I need a stove-top steam steriliser, the same sort of thing as a pressure canner, for clinics with no dependable mains power. They boil instruments now, and that isn't good enough. It has to hold 121 °C for 20 minutes on a gas ring or a flat hotplate. It must hold at least 15 litres to the rim and take tins up to 170 mm across and 150 mm tall, with 5 kg of instruments or dressings in all. Packs have to come out dry, so staff must be able to run the water off while it's still shut and hot, leaving no more than half a litre. If somebody forgets it on a 3 kW ring at full, it must keep itself below 2 bar.

One nurse opens and shuts it several times a day with bare hands and no tools, and there should be no loose fasteners to lose. One person carries it with the load and working water in. Empty, it may weigh 11 kg at most, and it has to go on a 430 mm high shelf with its handle down. The clinics already stock 60 mm pressure and vacuum gauges with a G1/4 bottom connection to EN 837, so it must take those.

We expect to sell 1,500 a year, and it should cost us no more than €180 to make, gauge included. We have presses, lathes, mills, welding and an assembly bench. Within an hour's drive there are foundries, forges, plastics and rubber moulders, sheet, wire and tube shops, heat treaters, platers, anodisers and powder coaters, and the usual stockists for standard parts.

The designer's answer:

## What steam and carrying ask for

Steam at 121 °C stands at about 1.04 bar above atmosphere. I set the relief valve to 1.5 bar, clear of the working point, and rate the vessel for 1.75 bar and 131 °C.

- **Lid:** taken to the seal's outer edge, the lift is π/4 × 299² × 0.175 = 12.3 kN.
- **Carrying:** (9.7 kg empty + 5 kg load + 1.5 kg water) × 9.81 = 159 N. Brim-full it would be (9.7 + 5 + 16.8) × 9.81 = 309 N, so I take 310 N.
- **Room:** a 280 mm bore, 273.5 mm deep, holds 16.8 litres. A 240 mm bore would need 332 mm of depth for 15 litres. With the floor and 111 mm of fittings above the rim it would stand 448 mm high, too tall for the shelf.

## Choosing the layout

| Question | Chosen | Alternative, and why it loses |
|---|---|---|
| Pot | One drawn aluminium shell, 5 mm | Stainless 304 has a similar yield, so for the same margin its flat floor needs about 5 mm too: 1.48 million mm³ × 7.9 g/cm³ = 11.7 kg for the pot alone |
| Rim | Cast collar carrying all lugs | Separate lugs mean 12,000 small weldments a year, and the 5 mm sheet edge is narrower than the 8 mm seal groove |
| Closure | Eight swing bolts | Loose bolts get lost; a bayonet lid drags its seal round and needs an interlock against turning under pressure |
| Seal | O-ring in the lid | A flat gasket depends on how hard each nut is turned |
| Relief | Spring valve | A dead weight for the same seat is about 0.45 kg and can be knocked off |
| Draining | High valve with a dip tube | A low valve's flat seat must clear the floor radius, so its bore leaves about 21 mm of water, 1.3 litres, and its knob sits by the flame |

## A flat floor and a domed lid

The floor must sit on a hotplate, so it is all but flat. As a clamped plate it sees 0.75 × 0.175 × 140² / 5² = 103 MPa, against 195 MPa yield for 5052-H32. A floor welded to a rolled wall would put softened metal at this edge, so the pot is drawn in one piece.

The floor bulges about 1 mm at 1.4 bar, and a truly flat one might then rock on a hotplate. Its middle 200 mm is therefore pressed 2 mm hollow from below, which slows heating there.

The lid is free to dome. At 642 mm radius and 7 mm thickness its membrane stress is 0.175 × 642 / 14 = 8 MPa. A flat 7 mm lid would bend at 1.24 × 0.175 × 149.5² / 7² = 99 MPa.

The collar slips over the pot and is welded inside, in a 60° V groove 4 mm deep. Tension in the weld is 10.8 kN / (π × 284 × 4) = 3 MPa. Bending behind the lugs may raise this to about 50 MPa, an estimate to be tested. The filler is 4043, because fillers with over 3% magnesium can crack in lasting steam heat.

## Shutting it by hand

Each of eight clamps takes 1.54 kN of steam lift plus its share of the O-ring's squeeze, and I size it for 2.4 kN. Six clamps would each carry a third more. The 3/8 inch Whitworth bolt is weakest at the fork's cheek with the 6.2 mm hole: 1,200 / (2.85 × 6.5) = 65 MPa.

The nut sits in a 23 mm recess in the lid's ear, so it can't slide out along the open slot. Five turns lift it 8 mm, and the bolt then swings out 88° and rests on its gusset.

A freed nut's top stands 58 mm from the pivot pin. The bolt reaches 60.5 mm, and its end is staked so that the nut can't be run off. A 52.5 mm bolt would end 5.5 mm inside the freed nut, with nothing to stake.

The 6 mm O-ring lies in a 4.8 mm deep groove. The lid lands metal to metal, so the squeeze is always 1.2 mm, or 20%, and steam presses the ring against the outer wall.

## Keeping it below 2 bar

A cone closes a 6 mm bore on a seat 0.1 mm wide. The spring has 0.9 mm wire and 10 coils and gives 0.55 N/mm. Compressed 8 mm it presses with 4.4 N; over a 6.1 mm mean seat that is 1.5 bar. The adjuster lands on the barrel after one more turn, at about 1.7 bar, and a knurled cap locks it.

A 3 kW ring makes 1.4 g/s of steam. With a discharge coefficient of 0.6 that needs about 6.3 mm², or 0.5 mm of lift, which adds some 0.09 bar. Two 5 mm outlets point 30° down at the lid. The inlet has a cross hole, so a cloth over its end doesn't shut it.

One valve passes all the steam, but nothing would stand behind it if it stuck, and an approval body may ask for a second relief device. A second valve like the first therefore has a port of its own, 40° round the lid. Its cap stays 23 mm to the side of the dial's middle, so the scale, 21.5 mm in radius, is in full view from the front.

## Letting air out and water off

The vent has a 3.5 mm bore and opens in 2.5 turns. An O-ring keeps steam from its thread, and a hardened side screw stops the spindle from coming out.

The side valve sits 201 mm above the hob. Its dip tube ends 4.2 mm above the pot's floor, and pressure pushes the water up and out of the spout. The tube screws only 3.2 mm into the valve, because it must start below the valve and still clear the floor. Cooling with both valves shut then draws a vacuum that helps to dry the packs.

The gauge screws into a brass bush, so changing gauges doesn't wear a thread in cast aluminium.

## Carrying and loading

The bail is 6.5 mm rod of 25CrMo4, hardened and tempered, with a headed end held in each boss by a spring pin. Its highest stress at 310 N is estimated at 447 MPa against 700 MPa yield. S355, with 355 MPa, would bend if someone lifted the pot brim-full, and a thicker rod would need larger bosses. An open coil grip sheds heat once lifted.

The inner container is 220 mm across, and its handles stand 196 mm apart, so a 170 mm tin passes. A 35 mm stand keeps it above 25 mm of water.

## Making 1,500 a year

| Pieces | Material | Process and what it asks |
|---|---|---|
| Pot | 5052-H32 | Drawn in stages, floor pressed hollow, then milled, polished; 15 mm outer corner |
| Collar, lid | A356 | Gravity die cast, then machined; draft, stock on the fits |
| Swing bolts | 11SMnPb30 | Turned from square bar, slotted, drilled, nickel-plated |
| Pivot pins | C10C | Cold headed, coppered, peened at assembly |
| Wing nuts | CW617N brass | Hot stamped, tapped, nickel-plated; rounded wings |
| Valve bodies, spindles, caps, gauge bush | C360 brass | Turned; outside fittings nickel-plated |
| Stop screw; relief spring | 420; 304 stainless | Turned and hardened; coiled |
| Knobs | Bakelite | Compression moulded; no undercuts |
| Bail; grip | 25CrMo4; spring steel | Bent and headed, then hardened and tempered; wound; both nickel-plated |
| Spout; dip tube | Copper; 304 | Bent and plated; cut and threaded |
| Container | 3003-H14 | Spun, drilled, polished |
| Stand; handles | 5052-H32 | Laser cut and bent; bent rod with flattened feet |

Bought in are the gauge, O-rings, fibre rings, gauge washer, backnut, dip-tube nut, spring pins and rivets.

## Building it up

1. Weld the collar to the pot, then face the sealing rim.
2. Pin the bolts to their lugs, run on the nuts and stake the bolts' ends.
3. Solder the spout into the side valve; fit valve, backnut and dip tube, then spindle, bonnet and knob.
4. Put in the stand and the riveted container.
5. Fit the O-ring, gauge, vent and both relief valves to the lid, and lay it on.
6. Work the grip onto the bail, spring the bail into its bosses and drive the two pins.
7. Clamp the lid and test with water, plugs standing in for the gauge and relief valves; then refit all three, set each relief valve to 1.5 bar under pressure while the other's stem is held down, and lock it.

## Check against the brief

The model below still lacks the fusible plug, the bakelite nut wings and lid handles, and the bakelite grip with its stops; it can't be released until all of them are in.

- **121 °C for 20 minutes:** the pressure rating covers it; the hold on a stove is to be tested.
- **15 litres:** met, 16.8 to the rim.
- **Tins and 5 kg:** the tins fit, with 196 mm between handles and 189 mm of depth; container and stand are to be tested with 5 kg.
- **Half a litre left:** met, 4.2 mm × 61,600 mm² = 0.26 litre on a level stove, and (4.2 + 2.2) × 61,600 = 0.39 litre if the tube's side stands one degree high. A tube ending 3 mm higher would leave 0.58 litre then.
- **Dry packs:** to be tested.
- **Below 2 bar on 3 kW:** about 1.6 bar by calculation, with either valve working alone; to be tested. Locked at its highest setting a valve could pass the 1.75 bar rating slightly, so both leave the works at 1.5. At 1.4 g/s the 1.5 litres of water last about 18 minutes, and nothing guards a pot that has boiled dry, so from then on the need is missed. A fusible plug low in the pot's wall, with a guard against its jet, must let the steam out before the metal softens; boil-dry tests must settle its alloy and place.
- **No tools, no loose fasteners:** met; squeezing the O-ring takes at most 2,400 − 1,540 = 860 N a clamp, so a nut needs about 0.2 × 860 × 9.5 = 1,600 N·mm, or 40 N on each wing, and the staked ends keep the nuts on the bolts.
- **Bare hands:** met cold, missed after a cycle; the nuts and lid are then hot and need a cloth. The nuts must get bakelite wings and the lid bakelite handles, tested for strength and heat. How the wings hold to the nuts, and how the handles are fixed without piercing the lid, is still to be worked out.
- **Carried loaded:** 159 N against 310 N; the bail is to be proof loaded. It must not be carried brim-full, but by calculation the bail bears those 309 N too.
- **11 kg empty:** 9.7 kg as drawn; to be weighed again with the fusible plug and the bakelite parts.
- **430 mm shelf:** met, 389 mm.
- **G1/4 EN 837 gauge:** met; the bush's G1/4 socket is 12.3 mm deep and takes the 11 mm stud on its washer.
- **€180:** not costed; every piece and the assembly must be priced at 1,500 a year before release. The one-piece cast collar, bolts from bar and standard bought parts serve it; the second relief valve and the hardened bail add to the cost.

One more weakness can't stay. The folded grip lies on the hot wall; it must be two bakelite halves riveted round the rod, with stops to hold it off the wall, and be tested for heat over a gas ring. The shape of the halves and the place of the stops are still to be worked out.

design.py (build123d, millimetres) builds the pieces and their assembly, and ends with product, the parts list, where each made piece names the folder of its shop programs. Its other words: bodies: what moves as one, the first standing still; joins: how the copies of a body hold; joints: a tree, each at 0 in the pose drawn; after: joints that move first; holds_by: the pair that keeps a setting, or hand, or load; lifts_off: kept on by its weight, or free to be pulled out; flexible: thin and springy; stops: copies that meet at the end of a range; springs: their two ends; order: each copy with the way it comes from, and how far; show: about six seconds of the product at work; comes_out: pulls right out; along: threaded on before the wire is fixed; carries: the load of its use; yearly: how many are made in a year; spec: the ratings, loads, sizes and flows of such a product; turn: leaves its place by turning. Part 1 of 2:

FILE: design.py
"""Stove-top steam autoclave, 17 litres, with eight swing-bolt clamps."""
from math import asin, cos, degrees, hypot, radians, sin, sqrt, tan

from build123d import *


# Threads: (major diameter, pitch)
G18, G14, G38 = (9.73, 0.907), (13.16, 1.337), (16.66, 1.337)  # ISO 228 pipe threads G1/8, G1/4, G3/8
BSW38 = (9.53, 1.588)  # 3/8 inch Whitworth
WHITWORTH = (G18, G14, G38, BSW38)  # their flanks stand at 55 degrees
M3, M4, M8X, M8F, M10F, M18F = (3, 0.5), (4, 0.7), (8, 0.75), (8, 1), (10, 1), (18, 1)
RELIEF, PIPE_RELIEF = 2, 2.7  # widths of thread reliefs
DRAFT, SHUT_OFF, STOCK = 2, 3.5, 1  # die castings: draft, lean where the dies meet, machining stock

# Pot and collar
POT_D, POT_H, POT_CORNER = 290, 268, 15
HOLLOW, HOLLOW_D = 2, 200  # the floor's middle is pressed up, so that it can't bulge below the rest under pressure
HOLLOW_R = (HOLLOW_D ** 2 / 4 + HOLLOW ** 2) / (2 * HOLLOW)
POT_WALL, SEAT_D, SEAT_LEAD = 5, 290.4, 0.6
WELD_DEPTH, WELD_ANGLE = 4, 60  # V groove between pot and collar, filled by the weld
WELD_BEVEL = WELD_DEPTH * tan(radians(WELD_ANGLE / 2))
BORE = POT_D - 2 * POT_WALL
COLLAR_Z, COLLAR_H, BAND_H = 228.5, 50, 10
SKIRT_D, SHOULDER_D, BAND_D = 294, 303, 305
CLAMPS, PIN_R, PIN_Z = 8, 161, 28
LUG_T, LUG_REACH, LUG_TOP, LUG_CORNER = 6.4, 9, 39.5, 5
GUSSET_ROOT, GUSSET_TIP = 19, 11
BOSS_Z, BOSS_R, BOSS_ROOT_D, BOSS_D = 29, 166, 20, 17.5
BOSS_HOLE, BOSS_DEPTH = 10, 11
KEEP_D, KEEP_L, KEEP_WALL, KEEP_R, KEEP_Y, KEEP_TOP = 3, 12, 0.6, 160.5, 5, 4.5  # ISO 8752 spring pin in front of each head of the bail
BOSS_LEAD, KEEP_FACE, KEEP_FACE_D = 0.5, 6.5, 5  # lead-in for the bail, and a spot face under each boss for the drill to start on

# Clamps
FORK, FORK_L, FORK_SLOT, FORK_DEPTH, FORK_ROUND = 12.7, 21, 7, 14.5, 6
BOLT_L, BOLT_PLAIN, BOLT_REST = 60.5, 26, 88  # lengths from the pin; degrees from upright when it lies on the gusset
PIN_D, PIN_HOLE, PIN_HEAD_D, PIN_HEAD_H, PEENED_D = 6, 6.2, 7.2, 3, 6.5
PIN_TAIL_D, PIN_TAIL_HOLE, PIN_PLAY = 5, 5.1, 0.2  # the pin's shoulder bears on one cheek, so that peening can't close the fork
NUT_D, NUT_H, NUT_TOP_D, NUT_RECESS_D, NUT_RECESS = 21, 19, 12, 14, 4
WING_T, WING_R, WING_ROOT_R, WING_BLEND, WING_TIP, WING_ROOT = 4, 6.5, 4.5, 1, (20.5, 21.5), (4, 10)

# Lid
LID_D, LID_EDGE, LID_CROWN, LID_ROUND = 314, 15, 34.5, 1.5
LID_WALL, LIP_D, LIP_BORE, LIP_H = 7, 279, 267, 6
EAR_R, EAR_BLEND, EAR_SLOT = 17.5, 14, 10.6
RECESS_Z, RECESS_D, RECESS_FLARE = 9, 23, 22
PAD_L, PAD_W, PAD_Y, PAD_H, PAD_CORNER = 82, 28, 101, 0.5, 5
PORT_R, PORT_Z = 47, 31.5
PORT_BOSS_D, PORT_BOSS_ROOT_D, PORT_BOSS_Z = 26, 58, 18
PORTS = {"safety": (0, G14, 26), "gauge": (90, M18F, 26), "vent": (180, G18, 16), "second safety": (-40, G14, 26)}  # bearing, thread, spot face
GROOVE_D, GROOVE_W, GROOVE_DEPTH, GASKET = 283, 8, 4.8, (275, 6)  # an O-ring (bore, cord), stretched 3% to stay in its groove hot or cold
RINGS = {M18F: (18, 22, 1.5), G38: (17, 21, 1.5), G14: (14, 18, 1.5), G18: (10, 13.5, 1)}  # DIN 7603 sealing rings: bore, outside, thickness
TIGHTENED = 0.9  # share of its thickness that a fibre ring keeps, as it is drawn
SQUEEZE = round(GASKET[1] - GROOVE_DEPTH, 2)

# Bail and grip
BAIL_D, BAIL_END = 6.5, BOSS_R - BOSS_DEPTH + 0.5
BAIL_HEAD_D, BAIL_HEAD_H = 9.5, 3  # upset on each end
BAIL_BENDS = [(9, 22, 20), (32, 79, 12), (0, 54, 260), (0, -60, 10), (20, 85, 8)]  # feed, angle, radius, from one end to the middle
GRIP_WIRE, GRIP_TURNS, GRIP_PITCH, GRIP_END_R, GRIP_MID_R = 2.5, 12, 8, 7.25, 13

# Gauge and its bush
GAUGE_D, GAUGE_DEPTH, GAUGE_BACK, GAUGE_Z, GAUGE_NECK_D = 60, 24, 10, 39.4, 16
DIAL_D, DIAL_SUNK, DIAL_SCREW_R, SCALE_R = 54, 6, 23, 21.5
SCALE_ZERO, SCALE_STEP, POINTER_AT = 40, 5.4, 31  # degrees; one step is 1 psi, or 2 inches of mercury
HEX_AF, BUSH_H = 22, 6.5
STUD_L, BUSH_BORE = 12, 5.5
GAUGE_STUD, GAUGE_TIP_D, GAUGE_TIP, GAUGE_PROUD, GAUGE_WASHER = 11, 5, 2, 0.5, (5.2, 9.5, 2)  # EN 837 stud G1/4, sealed on a washer round its tip
BUSH_FLOOR = BUSH_H + GAUGE_PROUD - GAUGE_STUD - GAUGE_WASHER[2] * TIGHTENED

# Safety valve, from the underside of its hexagon
BASE_H, BARREL_D, CAP_D, CAP_Z, CAP_BAND, CAP_TOP, CAP_TOP_D = 5, 22, 26, 49.5, 9.5, 64, 12
KNURLS, KNURL_ROWS, KNURL_PITCH, KNURL_DEPTH = 36, 7, 1.1, 0.25
KEY_AF, KEY_D, KEY_Z, ADJUSTER_TOP, STEM_D, STEM_TOP = 8, 8.8, 66, 73.5, 5.5, 78
SPIGOT_TOP, NOZZLE_D, SAFETY_SEAT_Z, SAFETY_BORE, SEAT_W, SAFETY_SEAT_W = 12, 10, 15, 6, 0.3, 0.1
GUARD_L, GUARD_HOLE, GUARD_Z = 21, 4, -17.5  # side inlets below the lid, which a cloth on the end leaves open
BARREL_TOP, BARREL_TAPPED, CAP_BORE, CAP_RECESS_D, CAP_ROOF = 54, 11, 22.2, 20, 58.5
BLOW_D, BLOW_Z, BLOW_SPREAD, BLOW_DOWN = 5, 14, 40, 30  # the outlets drain the barrel below the seat, and blow down onto the lid whichever way they face
PLATE_D, PLATE_T, SLEEVE_D, DISC_TOP, STEM_TIP, GUIDE_D, SAFETY_LIFT = 13, 2, 8.5, 34, 7, 5.7, 4
SPANNER_W, STEM_AF, STEM_FLAT_Z, DISC_AF, DISC_FLAT_Z = 4, 4.5, 35, 7, 22  # flats by which stem and disc are drawn tight
ADJUST_DOWN, FLANGE_D, FLANGE_T, NECK_TOP = 1, 19.5, 1, 63.5  # screwed right down, the adjuster's flange lands on the barrel
SPRING_Z, SPRING_L, SPRING_FREE, SPRING_D, SPRING_WIRE, SPRING_COILS = 20, 26, 34, 11.2, 0.9, 10  # opens at 1.5 bar, adjustable from 1.05 to 1.7

# Vent, from the underside of its hexagon
VENT_AF, VENT_HEX_H, VENT_H, VENT_D, VENT_WAIST, STOP_Z = 13, 6, 25, 12.6, 11.2, 14.5
VENT_BORE, VENT_SEAT_Z, VENT_OUTLET, VENT_OUTLET_Z, VENT_TAP_Z = 3.5, 1.5, 3.5, 3.5, 16.2
VENT_HEAD_D, VENT_NECK_D, VENT_THREAD_Z, VENT_CORE_D, VENT_CORE_TOP, VENT_LIFT = 6.1, 4, 18.5, 6.5, 36, 2.5
VENT_RING, VENT_RING_Z, VENT_RING_W, VENT_RING_ROOT, VENT_GLAND_D, VENT_GLAND_TOP = (4.5, 1), 7.5, 1.4, 4.6, 6.2, 11.5  # O-ring between outlet and thread
STOP_HEAD_D, STOP_HEAD_H, STOP_NECK_D, STOP_NECK = 6, 2.4, 4.5, 2.3
STOP_L, STOP_DOG_D, STOP_DOG, STOP_SLOT, STOP_RELIEF, STOP_FACE_R, STOP_FACE_D, STOP_CLEAR = 3.8, 2.2, 1.1, 1, 1, 6, 5, 3.1
KNOB_Z, KNOB_D, KNOB_HUB_D, KNOB_RIM_Z, KNOB_RIM_H, KNOB_TOP, KNOB_RIBS = 26.5, 25.5, 11.5, 30, 3.5, 40.5, 44

# Side valve, along its axis from the face that bears on the pot
TAP_Z, TAP_D, TAP_L = 201, 24.5, 9.5
BONNET_AF, BONNET_HEX_TOP, BONNET_D, BONNET_DOME_Z, BONNET_TOP, BONNET_TOP_D = 24, 16.5, 23.5, 23.5, 31.5, 13
BUTTON_Z, BUTTON_HUB_D, BUTTON_D, BUTTON_RIM_Z, BUTTON_RIM_H, BUTTON_TOP, CROSS_PIN_D, CROSS_PIN_Z = 32.5, 15, 25, 45, 2.5, 50, 2, 37
TUBE_D, TUBE_WALL, SPOUT_Z, SPOUT_R = 6, 1, 5, 10
SPOUT_BENDS = [(11, 42, SPOUT_R), (9, -42, SPOUT_R), (12, 0, 0)]
TAP_FLAT, TAP_FLAT_D, TAP_HOLE, BACKNUT_H = 0.7, 26, 17, 6
NUT_FLAT, NUT_FLAT_H, NUT_FLAT_R = 0.1, 28, 31.5  # seat of the backnut, inside the pot
KEY_FLAT, KEY_PLAY, KEY_END = 6, 0.15, 1  # a flat on the stud keys it in a D-shaped hole
TAP_SPIGOT_TOP, TAP_PILOT, TAP_STUD, TAP_RUN_OUT, TAP_TAIL, TAP_TAIL_D, TAP_BORE, TAP_SEAT_Z, SPOUT_SOCKET_R = 19.4, 1.4, 15, 2.5, 28, 14, 5, 1, 6.5
TAP_NOSE_D, TAP_THREAD_Z, TAP_THREAD_L, TAP_STEM_D, TAP_STEM_TOP, TAP_LIFT, BONNET_MOUTH = 6.5, 10, 9, 8, 42, 2.5, 9.7
PACKING, BONNET_RING, PACKING_Z, PACKING_W, PACKING_ROOT, PLAY = (5.5, 1.5), (13, 2), 25.5, 2, 5.6, 0.06  # O-rings are (bore, cord)
CROSS_PIN_L, CROSS_PIN_WALL, KNOB_PIN_HOLE = 12, 0.4, 2.4  # ISO 8752 spring pin; it passes the brittle knob unsqueezed
DIP_D, DIP_BORE, DIP_L, DIP_Z, DIP_TOP, DIP_THREAD = 8, 5, 189, -21.2, 2.8, 7
DIP_TAPPED, DIP_DRILLED, DIP_NUT_AF, DIP_NUT_H = 6.5, 8, 10, 2

# Inner container and stand
CAN_D, CAN_H, CAN_T, CAN_CORNER, CAN_HOLE = 220, 190, 1.2, 10, 8
HANDLE_D, HANDLE_LEG, HANDLE_R, HANDLE_SPREAD, FOOT_L, FOOT_T, FOOT_W = 6, 48, 18, 25, 23, 2.4, 11.8
RIVET_D, RIVET_HOLE, RIVET_DOME_D, RIVET_DOME_H, RIVET_GRIP, RIVET_Z, RIVET_EDGE = 4, 4.1, 7, 2.4, 3.7, 177, 9
STAND_D, STAND_T, STAND_H, LEG_W, LEG_R, STAND_HOLE = 220, 2, 35, 110, 113, 24
HOLE_RINGS = [(0, 1), (42, 6), (80, 12)]  # radius and count, in both floors

BAIL_BEARING, BAIL_LEAN, LID_OFF, BLOW_BEARINGS = -52.5, 22.7, 7.5, (65, -10)  # each safety valve blows clear of the other and of the gauge
NUTS = [(33.5, -10), (38, -25), (39, -15), (25, -20), (39, 100), (37.5, 127), (36, 104), (27, 35)]
NUT_FREE = 39  # a nut this far out passes the ear
LID_Z = COLLAR_Z + COLLAR_H + SQUEEZE

UP, DOWN = (Align.CENTER, Align.CENTER, Align.MIN), (Align.CENTER, Align.CENTER, Align.MAX)


def section(rows):
    """Half section through rows of (diameter, z); a third figure is the radius of an arc that leads there."""
    with BuildSketch(Plane.XZ) as half:
        with BuildLine():
            for a, b in zip(rows, rows[1:] + rows[:1]):
                ends = (a[0] / 2, a[1]), (b[0] / 2, b[1])
                RadiusArc(*ends, b[2]) if len(b) > 2 else Line(*ends)
        make_face()
    return half.sketch


def solid(outline):
    """Half section of a turned outline, closed along its axis."""
    return section([(0, outline[0][1]), *outline, (0, outline[-1][1])])


def ring(outer, inner, z0, z1):
    return section([(inner, z0), (inner, z1), (outer, z1), (outer, z0)])


def root(thread):
    return round(thread[0] - 1.3 * thread[1], 1)


def tap_drill(thread):
    return round((thread[0] - thread[1]) * 20) / 20


def relief(thread, z, width=RELIEF):
    return ring(thread[0] + 1, root(thread), z, z + width)


def male(thread, tip, shoulder):
    """Rows of a threaded end with its lead-in, from the top down."""
    lead = (thread[0] - root(thread)) / 2 * (1 if shoulder > tip else -1)
    rows = [(root(thread), tip), (thread[0], tip + lead), (thread[0], shoulder)]
    return rows if tip > shoulder else rows[::-1]


def corners(af, top, bottom):
    """Rows that chamfer the corners of a hexagon at 30 degrees."""
    return [(af - 0.4, top), (1.16 * af, top - 0.05 * af), (1.16 * af, bottom + 0.05 * af), (af - 0.4, bottom)]


def cone(d, bore, seat_z, width=SEAT_W):
    """Rows of a 90 degree valve cone, from diameter d down to its tip, as it sits in its seat."""
    mouth = bore + 2 * width
    return [(d, seat_z + (d - mouth) / 2), (bore - 2, seat_z - 1 - width)]


def seat(bore, z, bottom, width=SEAT_W):
    """Half section of a bore that ends in a narrow 90 degree seat."""
    return solid([(bore + 2 * width, z), (bore, z - width), (bore, bottom)])


def drilled(d, top, bottom):
    """Half section of a blind hole with its drill point."""
    return section([(0, top), (d, top), (d, bottom), (0, bottom - 0.3 * d)])


def hexagon(af):
    with BuildSketch() as across:
        RegularPolygon(af / 2, 6, major_radius=False)
    return across.sketch


def bent(start, heading, bends):
    """Centre line in the XY plane through (feed, angle, radius) steps; a positive angle turns left."""
    at, way = Vector(start), Vector(heading)
    with BuildLine() as path:
        for feed, angle, radius in bends:
            if feed:
                at = Line(at, at + way * feed) @ 1
            if angle:
                arc = JernArc(at, way, radius, angle)
                at, way = arc @ 1, arc % 1
    return path.line


# Turned outlines, from the top down
BUSH = [*corners(HEX_AF, BUSH_H, 0), *male(M18F, -STUD_L, 0)]
SAFETY_BASE = [(NOZZLE_D - 2, SAFETY_SEAT_Z), (NOZZLE_D, SAFETY_SEAT_Z - 1), (NOZZLE_D, SPIGOT_TOP), *male(M18F, SPIGOT_TOP, BASE_H),
               *corners(HEX_AF, BASE_H, 0), *male(G14, -STUD_L, 0), (root(G14), 0.5 - GUARD_L), (root(G14) - 1, -GUARD_L)]
BARREL = [(BARREL_D - 0.4, BARREL_TOP), (BARREL_D, BARREL_TOP - 0.2), (BARREL_D, BASE_H + 0.3), (BARREL_D - 0.6, BASE_H)]
CAP = [(CAP_TOP_D, CAP_TOP), (CAP_D - 2, CAP_Z + CAP_BAND + 0.6, -12), (CAP_D, CAP_Z + CAP_BAND - 0.4), (CAP_D, CAP_Z + 0.5), (CAP_D - 1, CAP_Z)]
PLATE_Z, FLANGE_Z = SPRING_Z + SPRING_L, BARREL_TOP + ADJUST_DOWN
ADJUSTER = [(KEY_D - 1, ADJUSTER_TOP), (KEY_D, ADJUSTER_TOP - 0.5), (KEY_D, NECK_TOP), *male(M10F, NECK_TOP, FLANGE_Z + FLANGE_T)[1:],
            (FLANGE_D, FLANGE_Z + FLANGE_T), (FLANGE_D, FLANGE_Z), *male(M18F, PLATE_Z + PLATE_T, FLANGE_Z)]
DISC = [(SLEEVE_D - 1, DISC_TOP), (SLEEVE_D, DISC_TOP - 0.5), (SLEEVE_D, SPRING_Z), (PLATE_D, SPRING_Z), *cone(PLATE_D, SAFETY_BORE, SAFETY_SEAT_Z, SAFETY_SEAT_W)]
STEM = [(STEM_D - 3, STEM_TOP), (STEM_D, STEM_TOP - 1.5, 1.5), (STEM_D, DISC_TOP), *male(M4, DISC_TOP - STEM_TIP, DISC_TOP)]
PLATE = [(PLATE_D, PLATE_Z + PLATE_T), (PLATE_D, PLATE_Z), (SLEEVE_D, PLATE_Z), (SLEEVE_D, DISC_TOP + SAFETY_LIFT + 0.4), (SLEEVE_D - 0.8, DISC_TOP + SAFETY_LIFT)]
VENT_BODY = [(VENT_D - 0.6, VENT_H), (VENT_D, VENT_H - 0.3), (VENT_D, VENT_H - 1), (VENT_WAIST, VENT_H - 3.5, -8), (VENT_WAIST, VENT_H - 5.5),
             (VENT_D - 0.4, VENT_H - 6.5), (VENT_D - 0.8, VENT_H - 7.5), (VENT_WAIST, VENT_HEX_H + 2.5, 19), (VENT_D - 0.6, VENT_HEX_H + 1.8),
             (VENT_WAIST - 0.4, VENT_HEX_H + 0.6), (VENT_WAIST - 0.4, VENT_HEX_H), *corners(VENT_AF, VENT_HEX_H, 0), *male(G18, -STUD_L, 0)]
VENT_HEAD_TOP = STOP_Z - STOP_DOG_D / 2 - VENT_LIFT
VENT_LEAD_Z = VENT_GLAND_TOP + (tap_drill(M8F) - VENT_GLAND_D) / 2 / tan(radians(30))
VENT_SPINDLE = [(VENT_CORE_D - 1, VENT_CORE_TOP), (VENT_CORE_D, VENT_CORE_TOP - 0.5), (VENT_CORE_D, KNOB_Z), *male(M8F, VENT_THREAD_Z, KNOB_Z),
                (VENT_HEAD_D, VENT_THREAD_Z), *cone(VENT_HEAD_D, VENT_BORE, VENT_SEAT_Z)]
STOP_SCREW = [(2, STOP_NECK + STOP_HEAD_H), (STOP_HEAD_D, STOP_NECK + 1, 4), (STOP_HEAD_D, STOP_NECK), (M3[0], STOP_NECK),
              (M3[0], STOP_DOG - STOP_L + 0.15), (STOP_DOG_D, STOP_DOG - STOP_L), (STOP_DOG_D, -STOP_L)]
TAP_BODY = [(root(M18F), TAP_SPIGOT_TOP), *male(M18F, TAP_SPIGOT_TOP - TAP_PILOT, TAP_L), (TAP_D - 0.6, TAP_L), (TAP_D, TAP_L - 0.3), (TAP_D, 0.5), (TAP_D - 1, 0),
            *male(G38, -TAP_STUD, 0), (TAP_TAIL_D, -TAP_STUD), (TAP_TAIL_D, 0.5 - TAP_TAIL), (TAP_TAIL_D - 1, -TAP_TAIL)]
BONNET = [(BONNET_TOP_D, BONNET_TOP), (BONNET_D, BONNET_DOME_Z, 9), (BONNET_D, BONNET_HEX_TOP), (TAP_D + 1, BONNET_HEX_TOP - 0.8), (TAP_D + 1, TAP_L + 0.8), (BONNET_D, TAP_L)]
TAP_COLLAR_Z = TAP_THREAD_Z + TAP_THREAD_L
BONNET_SEAT_W = (BONNET_MOUTH - TAP_STEM_D) / 2
BONNET_FLOOR = TAP_COLLAR_Z + TAP_LIFT - (BONNET_MOUTH - root(M10F)) / 2
TAP_SPINDLE = [(TAP_STEM_D - 1, TAP_STEM_TOP), (TAP_STEM_D - PLAY, TAP_STEM_TOP - 0.8), (TAP_STEM_D - PLAY, TAP_COLLAR_Z),
               *male(M10F, TAP_COLLAR_Z, TAP_THREAD_Z)[:2], *male(M10F, TAP_THREAD_Z, TAP_COLLAR_Z)[1:], (TAP_NOSE_D, TAP_THREAD_Z), *cone(TAP_NOSE_D, TAP_BORE, TAP_SEAT_Z)]
SHANK = [*male(BSW38, BOLT_L, FORK_L), (FORK, FORK_L), (1.45 * FORK, FORK_L - 1.2)]
PIN_END = FORK / 2 + PIN_HEAD_H

PIN_BODY = [(PIN_HEAD_D - 1, PIN_END), (PIN_HEAD_D, PIN_END - 0.5), (PIN_HEAD_D, FORK / 2 + PIN_PLAY), (PIN_D, FORK / 2 + PIN_PLAY), (PIN_D, -FORK_SLOT / 2), (PIN_TAIL_D, -FORK_SLOT / 2)]


def make_pot():
    with BuildPart() as pot:
        Cylinder(POT_D / 2, POT_H, align=UP)
        fillet(pot.edges().sort_by(Axis.Z)[0], POT_CORNER)
        offset(amount=-POT_WALL, openings=pot.faces().sort_by(Axis.Z)[-1])
        for z, mode in ((POT_WALL, Mode.ADD), (0, Mode.SUBTRACT)):  # the hollow, inside and below
            revolve(section([(0, z + HOLLOW), (HOLLOW_D, z, HOLLOW_R), (0, z)]), mode=mode)
        revolve(solid([(BORE + 2 * WELD_DEPTH, POT_H), (BORE, POT_H - WELD_BEVEL)]), mode=Mode.SUBTRACT)  # half of the weld's groove
        with Locations(Plane.YZ.offset(POT_D / 2 - TAP_FLAT) * Pos(0, TAP_Z)):
            Cylinder(TAP_FLAT_D / 2, POT_WALL, align=UP, mode=Mode.SUBTRACT)  # seat of the side valve
        with BuildSketch(Plane.XY.offset(TAP_Z)):
            with Locations((BORE / 2 + NUT_FLAT - NUT_FLAT_R, 0)):
                SlotCenterToCenter(TAP_FLAT_D, 2 * NUT_FLAT_R, rotation=90)
        extrude(amount=NUT_FLAT_H / 2, both=True, mode=Mode.SUBTRACT)
        with BuildSketch(Plane.YZ.offset(POT_D / 2)):
            with Locations((0, TAP_Z)):
                Circle(TAP_HOLE / 2)
            with Locations((0, TAP_Z - KEY_FLAT - KEY_PLAY)):
                Rectangle(TAP_HOLE, TAP_HOLE, align=(Align.CENTER, Align.MAX), mode=Mode.SUBTRACT)
        extrude(amount=-2 * POT_WALL, mode=Mode.SUBTRACT)
    return pot.part

def shelf_line():
    """Side view of the wall behind a lug and of the shelf on which the released fork lies."""
    tilt, top = radians(90 - BOLT_REST), COLLAR_H - BAND_H
    edge = PIN_Z + LUG_REACH * tan(tilt) - FORK / 2 / cos(tilt)
    foot = edge - 1.6
    return [(BAND_D / 2, top), (BAND_D / 2 + (top - foot) * tan(radians(SHUT_OFF)), foot), (PIN_R + LUG_REACH, edge)]


def lug():
    top, (_, foot, edge) = COLLAR_H - BAND_H, shelf_line()
    with BuildPart() as part:
        with BuildSketch(Plane.XY.offset(top)):
            Polygon((POT_D / 2, -GUSSET_ROOT / 2), (edge[0] + 2, -GUSSET_TIP / 2), (edge[0] + 2, GUSSET_TIP / 2), (POT_D / 2, GUSSET_ROOT / 2), align=None)
        extrude(amount=-top, taper=DRAFT)
        with BuildSketch(Plane.XZ):
            Polygon((POT_D / 2, top), *shelf_line(), (edge[0] - 0.2, edge[1] - 1), (SKIRT_D / 2 - 0.5, 0.5), (POT_D / 2, 0.5), align=None)
        extrude(amount=GUSSET_ROOT, both=True, mode=Mode.INTERSECT)
        with BuildSketch(Plane.XY.offset(foot[1])):
            with Locations((edge[0] - 0.2, 0)):
                Rectangle(edge[0] - SHOULDER_D / 2 + 2, LUG_T, align=(Align.MAX, Align.CENTER))
        extrude(amount=LUG_TOP - foot[1], taper=DRAFT / 2)
        fillet(part.edges().filter_by(Axis.Y).filter_by_position(Axis.Z, LUG_TOP - 0.1, LUG_TOP + 0.1).sort_by(Axis.X)[-1], LUG_CORNER)
    return part.part


def collar_casting():
    top, step, lean = COLLAR_H + STOCK, POT_H - COLLAR_Z - STOCK, 2 * tan(radians(DRAFT))
    with BuildPart() as collar:
        revolve(section([(SKIRT_D, 0), (SHOULDER_D, COLLAR_H - BAND_H), (BAND_D, COLLAR_H - BAND_H), (BAND_D - lean * (BAND_H + STOCK), top),
                         (BORE - 3 * STOCK, top), (BORE - 3 * STOCK - lean * (top - step), step),
                         (SEAT_D - 5 * STOCK - lean * step, step), (SEAT_D - 5 * STOCK, 0)]))
        with PolarLocations(0, CLAMPS, 180 / CLAMPS):
            add(lug())
        with PolarLocations(0, 2):
            add(Plane.YZ * Pos(0, BOSS_Z) * revolve(solid([(BOSS_D - 2, BOSS_R), (BOSS_D, BOSS_R - 1, 1.1), (BOSS_ROOT_D, BAND_D / 2 + 1), (BOSS_ROOT_D + 5, SKIRT_D / 2, -14)]), mode=Mode.PRIVATE))
    return collar.part


def make_collar():
    step = POT_H - COLLAR_Z
    with BuildPart() as collar:
        add(collar_casting())
        revolve(solid([(2 * BAND_D, COLLAR_H + 2 * STOCK), (2 * BAND_D, COLLAR_H), (BORE + 2, COLLAR_H), (BORE, COLLAR_H - 1), (BORE, step + WELD_BEVEL), (BORE + 2 * WELD_DEPTH, step),
                       (SEAT_D, step), (SEAT_D, SEAT_LEAD), (SEAT_D + 2 * SEAT_LEAD, 0)]), mode=Mode.SUBTRACT)  # rim, mouth, half of the weld's groove and the seat for the pot
        with PolarLocations(PIN_R, CLAMPS, 180 / CLAMPS), Locations(Location((0, 0, PIN_Z), (90, 0, 0))):
            Cylinder(PIN_HOLE / 2, FORK, mode=Mode.SUBTRACT)
        with PolarLocations(BOSS_R, 2), Locations(Location((0, 0, BOSS_Z), (0, 90, 0))):
            CounterSinkHole(BOSS_HOLE / 2, BOSS_HOLE / 2 + BOSS_LEAD, BOSS_DEPTH, 90)
        with PolarLocations(KEEP_R, 2), Locations(Location((0, KEEP_Y, BOSS_Z - BOSS_ROOT_D / 2), (180, 0, 0))):
            CounterBoreHole(KEEP_D / 2, KEEP_FACE_D / 2, BOSS_ROOT_D / 2 - KEEP_FACE, BOSS_ROOT_D / 2 + KEEP_TOP)
    return collar.part


def lid_casting():
    dome = ((LID_D / 2) ** 2 + (LID_CROWN - LID_EDGE) ** 2) / (2 * (LID_CROWN - LID_EDGE))
    height = lambda r: LID_CROWN - dome + sqrt(dome ** 2 - r ** 2)
    reach, ears, seam = PIN_R + EAR_R + 2, (CLAMPS, 180 / CLAMPS), Rot(0, 0, -140)
    with BuildPart() as lid:
        with BuildSketch(Plane.XY.offset(-STOCK)) as plan:
            Circle(LID_D / 2 + 0.5)
            with PolarLocations(PIN_R, *ears):
                Circle(EAR_R)
            fillet([v for v in plan.vertices() if abs(v.Y) > 1 and hypot(v.X, v.Y) < PIN_R], EAR_BLEND)
        extrude(amount=LID_CROWN + 2 * STOCK, taper=DRAFT)
        revolve(seam * section([(0, LID_CROWN), (2 * reach, height(reach), dome), (2 * reach, -STOCK), (0, -STOCK)]), mode=Mode.INTERSECT)
        fillet([e for e in lid.faces().sort_by(Axis.Z)[-1].edges() if (e @ 0.5).Z < LID_EDGE + 1 and e.length > 1], LID_ROUND)
        revolve(section([(LIP_BORE, -STOCK), (LIP_D + 3 * STOCK + 3, -STOCK), (LIP_D + 3 * STOCK, -STOCK - 1.6, -1.7), (LIP_D + 2 * STOCK, -LIP_H), (LIP_BORE, -LIP_H)]))
        revolve(seam * section([(0, LID_CROWN - LID_WALL), (LIP_BORE - 14, height(LIP_BORE / 2 - 7) - LID_WALL, dome), (LIP_BORE - 1, height(LIP_BORE / 2) - LID_WALL - 7, 8),
                         (LIP_BORE + 1, -LIP_H), (0, -LIP_H)]), mode=Mode.SUBTRACT)
        for bearing, _, face in PORTS.values():
            with PolarLocations(PORT_R, 1, bearing):  # a boss under each port and stock on its face
                with Locations((0, 0, PORT_BOSS_Z)):
                    Cone(PORT_BOSS_D / 2, PORT_BOSS_ROOT_D / 2, LID_CROWN - LID_WALL - PORT_BOSS_Z + 1, align=UP)
                with Locations((0, 0, PORT_Z - 2)):
                    Cylinder(face / 2 - 0.2, 2 + 1.5 * STOCK, align=UP)
        for y in (-PAD_Y, PAD_Y):
            with BuildSketch(Plane((0, y, height(PAD_Y) + PAD_H), (1, 0, 0), (0, y, sqrt(dome ** 2 - y ** 2)))):
                RectangleRounded(PAD_L, PAD_W, PAD_CORNER)
            extrude(amount=-3, taper=-20)
        with PolarLocations(PIN_R, *ears):
            add(ear_cutout(), mode=Mode.SUBTRACT)
    return lid.part


def ear_cutout():
    """The slot for a bolt and the recess for its nut."""
    with BuildPart() as cutout:
        with BuildSketch(Plane.XY.offset(-STOCK)):
            SlotCenterPoint((EAR_R, 0), (0, 0), EAR_SLOT)
        extrude(amount=LID_EDGE + 5, taper=-DRAFT)
        mouth, floor = RECESS_D + 2 + 2 * LID_EDGE * tan(radians(RECESS_FLARE)), RECESS_Z + STOCK
        revolve(solid([(mouth, floor + LID_EDGE), (RECESS_D + 2, floor + 1.2), (RECESS_D - 1.6, floor, 2)]))
    return cutout.part


def make_lid():
    groove = GROOVE_D + 2 * GROOVE_W
    with BuildPart() as lid:
        add(lid_casting())
        revolve(section([(LIP_D - 2, -LIP_H), (LIP_D, 1 - LIP_H), (LIP_D, 0), (GROOVE_D, 0), (GROOVE_D, GROOVE_DEPTH), (groove, GROOVE_DEPTH), (groove, 0),
                         (2 * LID_D, 0), (2 * LID_D, -LIP_H)]), mode=Mode.SUBTRACT)  # lip, groove and face
        with PolarLocations(PIN_R, CLAMPS, 180 / CLAMPS), Locations((0, 0, RECESS_Z)):
            Cylinder(RECESS_D / 2, LID_EDGE, align=UP, mode=Mode.SUBTRACT)
        for bearing, thread, face in PORTS.values():
            with PolarLocations(PORT_R, 1, bearing), Locations((0, 0, LID_CROWN)):
                CounterBoreHole(thread[0] / 2, face / 2, LID_CROWN - PORT_Z, LID_CROWN)
    return lid.part


def make_swing_bolt():
    with BuildPart() as bolt:
        with BuildSketch(Plane.XZ) as side:
            with Locations((0, -FORK / 2)):
                Rectangle(FORK, BOLT_L + FORK / 2, align=(Align.CENTER, Align.MIN))
            fillet(side.vertices().group_by(Axis.Y)[0], FORK_ROUND)
            Circle(PIN_TAIL_HOLE / 2, mode=Mode.SUBTRACT)
        extrude(amount=FORK / 2, both=True)
        with Locations(Rot(90, 0, 0)):
            Cylinder(PIN_HOLE / 2, FORK, align=UP, mode=Mode.SUBTRACT)
        revolve(solid([*SHANK, (SHANK[-1][0], -FORK)]), mode=Mode.INTERSECT)
        with Locations((0, 0, FORK_DEPTH)):
            Box(2 * FORK, FORK_SLOT, 2 * FORK_L, align=DOWN, mode=Mode.SUBTRACT)
    return bolt.part


def make_pivot_pin():
    with BuildPart() as pin:
        revolve(solid([*PIN_BODY, (PIN_TAIL_D, -FORK / 2), (PEENED_D, -FORK / 2), (PEENED_D, 0.8 - PIN_END), (PEENED_D - 2, -PIN_END)]))
    return pin.part


def wing_nut_forging():
    with BuildPart() as nut:
        with BuildSketch(Plane.XZ):
            with Locations(WING_TIP):
                Circle(WING_R)
            with Locations(WING_ROOT):
                Circle(WING_ROOT_R)
            tip, foot = Vector(WING_TIP), Vector(WING_ROOT)
            flanks = [(tip - foot).normalized().rotate(Axis.Z, side * (90 + degrees(asin((WING_R - WING_ROOT_R) / (tip - foot).length)))) for side in (1, -1)]
            Polygon(foot + flanks[0] * WING_ROOT_R, foot + flanks[1] * WING_ROOT_R, tip + flanks[1] * WING_R, tip + flanks[0] * WING_R, align=None)
        extrude(amount=WING_T / 2, both=True)
        fillet(nut.edges().filter_by(Plane.XZ), WING_T / 2 - 0.1)
        mirror(about=Plane.YZ)
        revolve(section([(0, NUT_H + 0.6), (NUT_TOP_D, NUT_H), (NUT_D - 1.5, NUT_H / 2 + 1, 13), (NUT_D, 0, 90), (NUT_D - 2, -STOCK, 1.2), (0, -2 * STOCK)]))
        fillet(nut.edges().filter_by(GeomType.BSPLINE), WING_BLEND)
    return nut.part


def make_wing_nut():
    with BuildPart() as nut:
        add(wing_nut_forging())
        Box(2 * NUT_D, 2 * NUT_D, NUT_H, align=DOWN, mode=Mode.SUBTRACT)
        with Locations(Rot(180, 0, 0)):
            CounterBoreHole(BSW38[0] / 2, NUT_RECESS_D / 2, NUT_RECESS, 2 * NUT_H)
    return nut.part


BAIL_SHOULDER = bent((BAIL_END, 0), (1, 0), BAIL_BENDS).vertices().sort_by(Axis.Y)[-1]
BAIL_STEPS = [*BAIL_BENDS, *zip([2 * BAIL_SHOULDER.X] + [b[0] for b in BAIL_BENDS[::-1]], [b[1] for b in BAIL_BENDS[::-1]] + [0], [b[2] for b in BAIL_BENDS[::-1]] + [0])]
GRIP_RADII = [round(GRIP_END_R + (GRIP_MID_R - GRIP_END_R) * sin(radians(180 * k / (2 * GRIP_TURNS - 1))), 2) for k in range(2 * GRIP_TURNS)]  # one a half turn


def make_bail():
    with BuildPart() as bail:
        with BuildSketch(Plane.YZ.offset(BAIL_END)):
            Circle(BAIL_D / 2)
        sweep(path=Wire(bent((BAIL_END, 0), (1, 0), BAIL_STEPS).edges()))
        with PolarLocations(BAIL_END, 2), Locations(Rot(0, 90, 0)):
            Cylinder(BAIL_HEAD_D / 2, BAIL_HEAD_H, align=UP)
    return bail.part


def make_grip():
    points, x = [], GRIP_END_R
    for k, r in enumerate(GRIP_RADII):
        centre = x - r * (-1) ** k
        points += [(centre + r * cos(radians(a)), r * sin(radians(a)), GRIP_PITCH * a / 360) for a in range(180 * k, 180 * k + 180, 30)]
        x = 2 * centre - x
    with BuildPart() as grip:
        with BuildLine():
            coil = Spline(*points, (x, 0, GRIP_PITCH * GRIP_TURNS))
        with BuildSketch(Plane(coil @ 0, z_dir=coil % 0)):
            Circle(GRIP_WIRE / 2)
        sweep(is_frenet=True)
    return grip.part


def make_gauge_bush():
    with BuildPart() as bush:
        revolve(solid(BUSH))
        extrude(hexagon(HEX_AF), amount=2 * STUD_L, both=True, mode=Mode.INTERSECT)
        revolve(relief(M18F, -RELIEF), mode=Mode.SUBTRACT)
        with Locations((0, 0, BUSH_H)):
            CounterBoreHole(BUSH_BORE / 2, G14[0] / 2, BUSH_H - BUSH_FLOOR)  # the thread runs out in an undercut at the floor
    return bush.part


GAUGE_FACE = Plane((0, GAUGE_BACK - GAUGE_DEPTH, GAUGE_Z), (1, 0, 0), (0, -1, 0))


def make_gauge_stem():
    with BuildPart() as stem:
        revolve(solid([(GAUGE_NECK_D, GAUGE_Z), (GAUGE_NECK_D, 0), *male(G14, -GAUGE_STUD, 0), (GAUGE_TIP_D, -GAUGE_STUD), (GAUGE_TIP_D, -GAUGE_STUD - GAUGE_TIP)]))
        with Locations(GAUGE_FACE):
            Cylinder(GAUGE_D / 2 - 0.5, GAUGE_DEPTH, align=DOWN, mode=Mode.SUBTRACT)
        Cylinder(GAUGE_TIP_D / 4, 2 * GAUGE_STUD, align=DOWN, mode=Mode.SUBTRACT)
    return stem.part


def screw_head(d, h):
    with BuildPart() as head:
        Cylinder(d / 2, h, align=UP)
        fillet(head.edges().sort_by(Axis.Z)[-1], 0.4 * h)
        with Locations(Location((0, 0, h), (0, 0, 40))):
            Box(d, d / 8, h / 2, mode=Mode.SUBTRACT)
    return head.part


def make_gauge_case():
    with BuildPart() as case:
        revolve(section([(0, -DIAL_SUNK - 0.5), (DIAL_D, -DIAL_SUNK - 0.5), (DIAL_D, -0.5), (DIAL_D + 1, 0), (GAUGE_D, -2.5, 2.5), (GAUGE_D, -6), (GAUGE_D - 1, -6),
                         (GAUGE_D - 1, 2 - GAUGE_DEPTH), (GAUGE_D - 5, -GAUGE_DEPTH, 2), (0, -GAUGE_DEPTH)]))
        with Locations((0, -DIAL_SCREW_R, -DIAL_SUNK - 0.5)):
            add(screw_head(5.5, 2.5))
        with PolarLocations(GAUGE_D / 2 - 0.6, 2), Locations(Location((0, 0, -5), (0, 90, 0))):
            add(screw_head(4.5, 2.2))
    return Part() + GAUGE_FACE * case.part


def make_gauge_dial():
    with BuildPart() as dial:
        with BuildSketch(GAUGE_FACE.offset(-DIAL_SUNK)):
            Circle(DIAL_D / 2)
            for step in range(-30, 16):
                with PolarLocations(SCALE_R, 1, SCALE_ZERO + step * SCALE_STEP):
                    Rectangle(*((2.2, 0.25) if step % 5 else (3.6, 0.55)), align=(Align.MAX, Align.CENTER), mode=Mode.SUBTRACT)
            with Locations((0, -DIAL_SCREW_R)):
                Circle(5.5 / 2, mode=Mode.SUBTRACT)
        extrude(amount=-0.5)
    return dial.part


def make_gauge_pointer():
    with BuildPart() as pointer:
        with BuildSketch(GAUGE_FACE.offset(2.5 - DIAL_SUNK).rotated((0, -POINTER_AT, 0))):
            Circle(2.8)
            Polygon((SCALE_R, 0.2), (0, 0.6), (-7, 0.9), (-11.5, 2.5), (-10.8, 0), (-11.5, -2.5), (-7, -0.9), (0, -0.6), (SCALE_R, -0.2), align=None)
        extrude(amount=0.5)
        with Locations(GAUGE_FACE.offset(-DIAL_SUNK)):
            Cylinder(1, 3.5, align=UP)
    return pointer.part


def make_gauge_glass():
    with BuildPart() as glass:
        with Locations(GAUGE_FACE.offset(-0.6)):
            Cylinder(DIAL_D / 2, 1.5, align=DOWN)
    return glass.part


def make_safety_base():
    with BuildPart() as base:
        revolve(solid(SAFETY_BASE))
        extrude(hexagon(HEX_AF), amount=GUARD_L, both=True, mode=Mode.INTERSECT)
        revolve([relief(G14, -PIPE_RELIEF, PIPE_RELIEF).face(), relief(M18F, BASE_H).face(), seat(SAFETY_BORE, SAFETY_SEAT_Z, -GUARD_L, SAFETY_SEAT_W).face()], mode=Mode.SUBTRACT)
        with Locations(Location((0, 0, GUARD_Z), (90, 0, 0))):
            Cylinder(GUARD_HOLE / 2, HEX_AF, mode=Mode.SUBTRACT)
    return base.part


OUTLETS = [Rot(0, 0, side * BLOW_SPREAD / 2) * Pos(BARREL_D / 2, 0, BLOW_Z) * Rot(0, 90 + BLOW_DOWN, 0) for side in (1, -1)]


def make_safety_barrel():
    with BuildPart() as barrel:
        revolve(solid(BARREL))
        with Locations(Location((0, 0, BASE_H), (180, 0, 0))):
            CounterBoreHole(tap_drill(M18F) / 2, M18F[0] / 2, SPIGOT_TOP - BASE_H + 2, BARREL_TOP)
        with Locations((0, 0, BARREL_TOP)):
            Hole(M18F[0] / 2, BARREL_TAPPED)
        with Locations(*OUTLETS):
            Cylinder(BLOW_D / 2, 3 * BLOW_D, mode=Mode.SUBTRACT)
    return barrel.part


def make_safety_cap():
    """The adjuster's locknut: screwed down by its knurl, it bears on the barrel's top."""
    with BuildPart() as diamond:
        with BuildSketch(Plane.YZ):
            RegularPolygon(KNURL_PITCH - 0.15, 4)
        extrude(amount=-KNURL_DEPTH, taper=60)
    with BuildPart() as cap:
        revolve(solid(CAP))
        revolve(solid([(M10F[0], CAP_TOP), (M10F[0], CAP_ROOF), (CAP_RECESS_D, CAP_ROOF), (CAP_RECESS_D, BARREL_TOP), (CAP_BORE, BARREL_TOP), (CAP_BORE, CAP_Z)]), mode=Mode.SUBTRACT)
        rows = [Location((0, 0, CAP_Z + CAP_BAND / 2 + (k - KNURL_ROWS // 2) * KNURL_PITCH), (0, 0, k * 180 / KNURLS)) for k in range(KNURL_ROWS)]
        with Locations(*rows), PolarLocations(CAP_D / 2 + 0.01, KNURLS, 1):
            add(diamond.part, mode=Mode.SUBTRACT)
    return cap.part

def make_safety_adjuster():
    with BuildPart() as adjuster:
        revolve(solid(ADJUSTER))
        revolve([relief(M10F, FLANGE_Z + FLANGE_T).face(), relief(M18F, FLANGE_Z - RELIEF).face()], mode=Mode.SUBTRACT)
        with BuildSketch(Plane.XY.offset(KEY_Z)):
            Circle(KEY_AF)
            add(hexagon(KEY_AF), mode=Mode.SUBTRACT)
        extrude(amount=ADJUSTER_TOP - KEY_Z, mode=Mode.SUBTRACT)
        Hole(GUIDE_D / 2, ADJUSTER_TOP)
    return adjuster.part


def make_safety_disc():
    with BuildPart() as disc:
        revolve(solid(DISC))
        revolve(solid([(M4[0], DISC_TOP), (M4[0], DISC_TOP - STEM_TIP - 1.5), (tap_drill(M4), DISC_TOP - STEM_TIP - 1.5), (tap_drill(M4), DISC_TOP - STEM_TIP - 4)]), mode=Mode.SUBTRACT)
        with PolarLocations(DISC_AF / 2, 2), Locations((0, 0, DISC_FLAT_Z)):
            Box(SLEEVE_D, SLEEVE_D, SPANNER_W, align=(Align.MIN, Align.CENTER, Align.MIN), mode=Mode.SUBTRACT)
    return disc.part

def make_safety_stem():
    with BuildPart() as stem:
        revolve(solid(STEM))
        revolve(relief(M4, DISC_TOP - RELIEF), mode=Mode.SUBTRACT)
        with PolarLocations(STEM_AF / 2, 2), Locations((0, 0, STEM_FLAT_Z)):
            Box(STEM_D, STEM_D, SPANNER_W, align=(Align.MIN, Align.CENTER, Align.MIN), mode=Mode.SUBTRACT)  # spanner flats inside the barrel
    return stem.part


def make_spring_plate():
    with BuildPart() as plate:
        revolve(solid(PLATE))
        Hole(GUIDE_D / 2, ADJUSTER_TOP)
    return plate.part


def make_safety_spring():
    with BuildPart() as spring:
        revolve(ring(SPRING_D, SPRING_D - 2 * SPRING_WIRE, 0, SPRING_L))
    return spring.part


def make_vent_body():
    with BuildPart() as body:
        revolve(solid(VENT_BODY))
        extrude(hexagon(VENT_AF), amount=VENT_H, both=True, mode=Mode.INTERSECT)
        revolve([relief(G18, -RELIEF).face(), seat(VENT_BORE, VENT_SEAT_Z, -STUD_L).face()], mode=Mode.SUBTRACT)
        revolve(solid([(M8F[0], VENT_H), (M8F[0], VENT_TAP_Z), (tap_drill(M8F), VENT_TAP_Z), (tap_drill(M8F), VENT_LEAD_Z), (VENT_GLAND_D, VENT_GLAND_TOP), (VENT_GLAND_D, VENT_SEAT_Z)]),
                mode=Mode.SUBTRACT)  # thread, lead-in and bore for the O-ring
        with Locations(Location((0, 0, STOP_Z), (0, 90, 0))):
            Cylinder(M3[0] / 2, VENT_D, align=UP, mode=Mode.SUBTRACT)
            with Locations((0, 0, STOP_FACE_R)):
                Cylinder(STOP_FACE_D / 2, VENT_D, align=UP, mode=Mode.SUBTRACT)  # seat of the stop screw
        with Locations(Location((0, 0, VENT_OUTLET_Z), (90, 0, 0))):
            Cylinder(VENT_OUTLET / 2, VENT_D, align=UP, mode=Mode.SUBTRACT)  # outlet at the back, close to the lid and far below the fingers
    return body.part


def make_vent_spindle():
    with BuildPart() as spindle:
        revolve(solid(VENT_SPINDLE))  # the knurl that holds the knob is rolled on but not drawn
        revolve(ring(M8F[0], VENT_NECK_D, VENT_HEAD_TOP, VENT_THREAD_Z), mode=Mode.SUBTRACT)
        revolve(ring(M8F[0], VENT_RING_ROOT, VENT_RING_Z - VENT_RING_W / 2, VENT_RING_Z + VENT_RING_W / 2), mode=Mode.SUBTRACT)
    return spindle.part


def make_vent_knob():
    rim = KNOB_RIM_Z + KNOB_RIM_H
    with BuildPart() as knob:
        revolve(section([(0, KNOB_TOP), (KNOB_D, rim, 15.2), (KNOB_D - 0.3, KNOB_RIM_Z), (KNOB_HUB_D + 2, KNOB_RIM_Z - 1), (KNOB_HUB_D, KNOB_RIM_Z - 2, -1.3),
                         (KNOB_HUB_D - 0.2, KNOB_Z), (0, KNOB_Z)]))
        with PolarLocations(KNOB_D / 2, KNOB_RIBS), Locations((0, 0, rim - 0.3)):
            Cone(0.7, 0.55, KNOB_RIM_H, align=DOWN, mode=Mode.SUBTRACT)
        revolve(solid(VENT_SPINDLE[:3]), mode=Mode.SUBTRACT)
    return knob.part


def make_stop_screw():
    with BuildPart() as screw:
        revolve(solid(STOP_SCREW))
        revolve(relief(M3, STOP_NECK - STOP_RELIEF, STOP_RELIEF), mode=Mode.SUBTRACT)
        with Locations((0, 0, STOP_NECK + STOP_HEAD_H)):
            Box(2 * STOP_HEAD_D, STOP_SLOT, STOP_HEAD_H / 2, align=DOWN, mode=Mode.SUBTRACT)
    return screw.part


def make_stop_sleeve():
    """Holds the screw's head off the body, so that its thread fills the whole wall."""
    with BuildPart() as sleeve:
        revolve(ring(STOP_NECK_D, STOP_CLEAR, 0, STOP_NECK))
    return sleeve.part


def make_tap_body():
    with BuildPart() as body:
        revolve(solid(TAP_BODY))
        revolve([relief(M18F, TAP_L).face(), seat(TAP_BORE, TAP_SEAT_Z, DIP_Z).face(), drilled(TAP_BORE, DIP_Z, DIP_Z - 1).face()], mode=Mode.SUBTRACT)
        with Locations((0, 0, TAP_SPIGOT_TOP)):
            CounterBoreHole(tap_drill(M10F) / 2, M10F[0] / 2, TAP_SPIGOT_TOP - TAP_THREAD_Z + 1.5, TAP_SPIGOT_TOP - TAP_SEAT_Z)
        with Locations(Location((0, 0, SPOUT_Z), (0, 90, 0))):
            add(revolve(drilled(TUBE_D + 0.1, TAP_D, SPOUT_SOCKET_R), mode=Mode.PRIVATE), mode=Mode.SUBTRACT)
            Cylinder(TUBE_D / 2 - TUBE_WALL, TAP_D, align=UP, mode=Mode.SUBTRACT)
        with Locations((KEY_FLAT, 0, -KEY_END)):  # the key, which is also the seat of the dip tube's nut
            Box(TAP_D, TAP_D, TAP_TAIL, align=(Align.MIN, Align.CENTER, Align.MAX), mode=Mode.SUBTRACT)
        with Locations(Location((KEY_FLAT, 0, DIP_Z), (0, 90, 0))):  # for the dip tube
            add(revolve(drilled(tap_drill(M8X), 0, -DIP_DRILLED), mode=Mode.PRIVATE), mode=Mode.SUBTRACT)
            Cylinder(M8X[0] / 2, DIP_TAPPED, align=DOWN, mode=Mode.SUBTRACT)
    return body.part


def make_tap_bonnet():
    with BuildPart() as bonnet:
        revolve(solid(BONNET))
        extrude(hexagon(BONNET_AF), amount=BONNET_TOP, mode=Mode.INTERSECT)
        revolve(solid([(TAP_STEM_D, BONNET_TOP), (TAP_STEM_D, BONNET_FLOOR + BONNET_SEAT_W), (BONNET_MOUTH, BONNET_FLOOR), (tap_drill(M18F), BONNET_FLOOR),
                       (tap_drill(M18F), TAP_SPIGOT_TOP), (M18F[0], TAP_SPIGOT_TOP), (M18F[0], TAP_L)]), mode=Mode.SUBTRACT)
    return bonnet.part


def make_tap_spindle():
    with BuildPart() as spindle:
        revolve(solid(TAP_SPINDLE))
        revolve(ring(TAP_STEM_D, PACKING_ROOT, PACKING_Z - PACKING_W / 2, PACKING_Z + PACKING_W / 2), mode=Mode.SUBTRACT)
        with Locations(Location((0, 0, CROSS_PIN_Z), (0, 90, 0))):
            Cylinder(CROSS_PIN_D / 2, 2 * TAP_STEM_D, mode=Mode.SUBTRACT)
    return spindle.part


def tap_knob_moulding():
    with BuildPart() as knob:
        revolve(section([(0, BUTTON_TOP), (BUTTON_D, BUTTON_RIM_Z + BUTTON_RIM_H, 32.5), (BUTTON_D - 1, BUTTON_RIM_Z + 0.5), (BUTTON_HUB_D + 4, BUTTON_RIM_Z - 0.5),
                         (BUTTON_HUB_D + 0.4, BUTTON_RIM_Z - 3, -2.8), (BUTTON_HUB_D, BUTTON_Z + 0.6), (BUTTON_HUB_D - 1.2, BUTTON_Z),
                         (TAP_STEM_D + 0.3, BUTTON_Z), (TAP_STEM_D + 0.05, TAP_STEM_TOP + 0.5), (0, TAP_STEM_TOP + 0.5)]))
    return knob.part


def make_tap_knob():
    with BuildPart() as knob:
        add(tap_knob_moulding())
        with Locations(Location((0, 0, CROSS_PIN_Z), (0, 90, 0))):
            Cylinder(KNOB_PIN_HOLE / 2, BUTTON_D, mode=Mode.SUBTRACT)
    return knob.part


def make_spout():
    with BuildPart() as spout:
        with BuildSketch(Plane.YZ):
            Circle(TUBE_D / 2)
            Circle(TUBE_D / 2 - TUBE_WALL, mode=Mode.SUBTRACT)
        sweep(path=Wire(bent((0, 0), (1, 0), SPOUT_BENDS).edges()))
    return spout.part


def make_dip_tube():
    with BuildPart() as tube:
        revolve(ring(DIP_D, DIP_BORE, 0, DIP_L))
    return tube.part


RIVETS = [Rot(0, 0, side + leg * HANDLE_SPREAD) * Pos(CAN_D / 2 + FOOT_T, 0, RIVET_Z) * Rot(0, 90, 0) for side in (0, 180) for leg in (1, -1)]
HANDLE_W = (CAN_D + FOOT_T) * sin(radians(HANDLE_SPREAD))
HANDLE_BENDS = [(HANDLE_LEG, 90, HANDLE_R), (HANDLE_W - 2 * HANDLE_R, 90, HANDLE_R), (HANDLE_LEG, 0, 0)]


def make_container():
    with BuildPart() as can:
        Cylinder(CAN_D / 2, CAN_H, align=UP)
        fillet(can.edges().sort_by(Axis.Z)[0], CAN_CORNER)
        offset(amount=-CAN_T, openings=can.faces().sort_by(Axis.Z)[-1])
        for radius, count in HOLE_RINGS:
            with PolarLocations(radius, count):
                Hole(CAN_HOLE / 2, CAN_CORNER)
        with Locations(*RIVETS):
            Hole(RIVET_HOLE / 2, 2 * RIVET_GRIP)
    return can.part


def make_handle():
    """A loop of rod, whose flattened feet lie on the container's wall."""
    taper, end = FOOT_L + 1.2 * HANDLE_D, Plane((HANDLE_W / 2, 0, 0), (1, 0, 0), (0, 1, 0)).rotated((0, HANDLE_SPREAD, 0))
    with BuildPart() as handle:
        with BuildSketch(end):
            Rectangle(FOOT_W, FOOT_T)
        extrude(amount=FOOT_L)
        with BuildSketch(end.offset(FOOT_L)):
            Rectangle(FOOT_W, FOOT_T)
        with BuildSketch(end.offset(taper)):
            Circle(HANDLE_D / 2)
        loft()
        with BuildSketch(end.offset(taper)):
            Circle(HANDLE_D / 2)
        sweep(path=Wire(bent((HANDLE_W / 2, taper), (0, 1), [(HANDLE_LEG - taper, 90, HANDLE_R), (HANDLE_W / 2 - HANDLE_R, 0, 0)]).edges()))
        with Locations(end.offset(RIVET_EDGE) * Rot(90, 0, 0)):
            Cylinder(RIVET_HOLE / 2, HANDLE_D, mode=Mode.SUBTRACT)
        mirror(about=Plane.YZ)
    return handle.part


def make_rivet():
    with BuildPart() as rivet:
        revolve(section([(0, RIVET_DOME_H), (RIVET_DOME_D, 0, 3.8), (RIVET_D, 0), (RIVET_D, -RIVET_GRIP), (RIVET_DOME_D, -RIVET_GRIP), (0, -RIVET_GRIP - RIVET_DOME_H, 3.8)]))
    return rivet.part


def stand_top(reach):
    """The stand's plate, with tabs out to reach."""
    with BuildSketch() as top:
        Circle(STAND_D / 2)
        with PolarLocations(0, 3):
            Rectangle(reach, LEG_W, align=(Align.MIN, Align.CENTER))
        for radius, count in HOLE_RINGS:
            with PolarLocations(radius, count):
                Circle(STAND_HOLE / 2, mode=Mode.SUBTRACT)
    return top.sketch
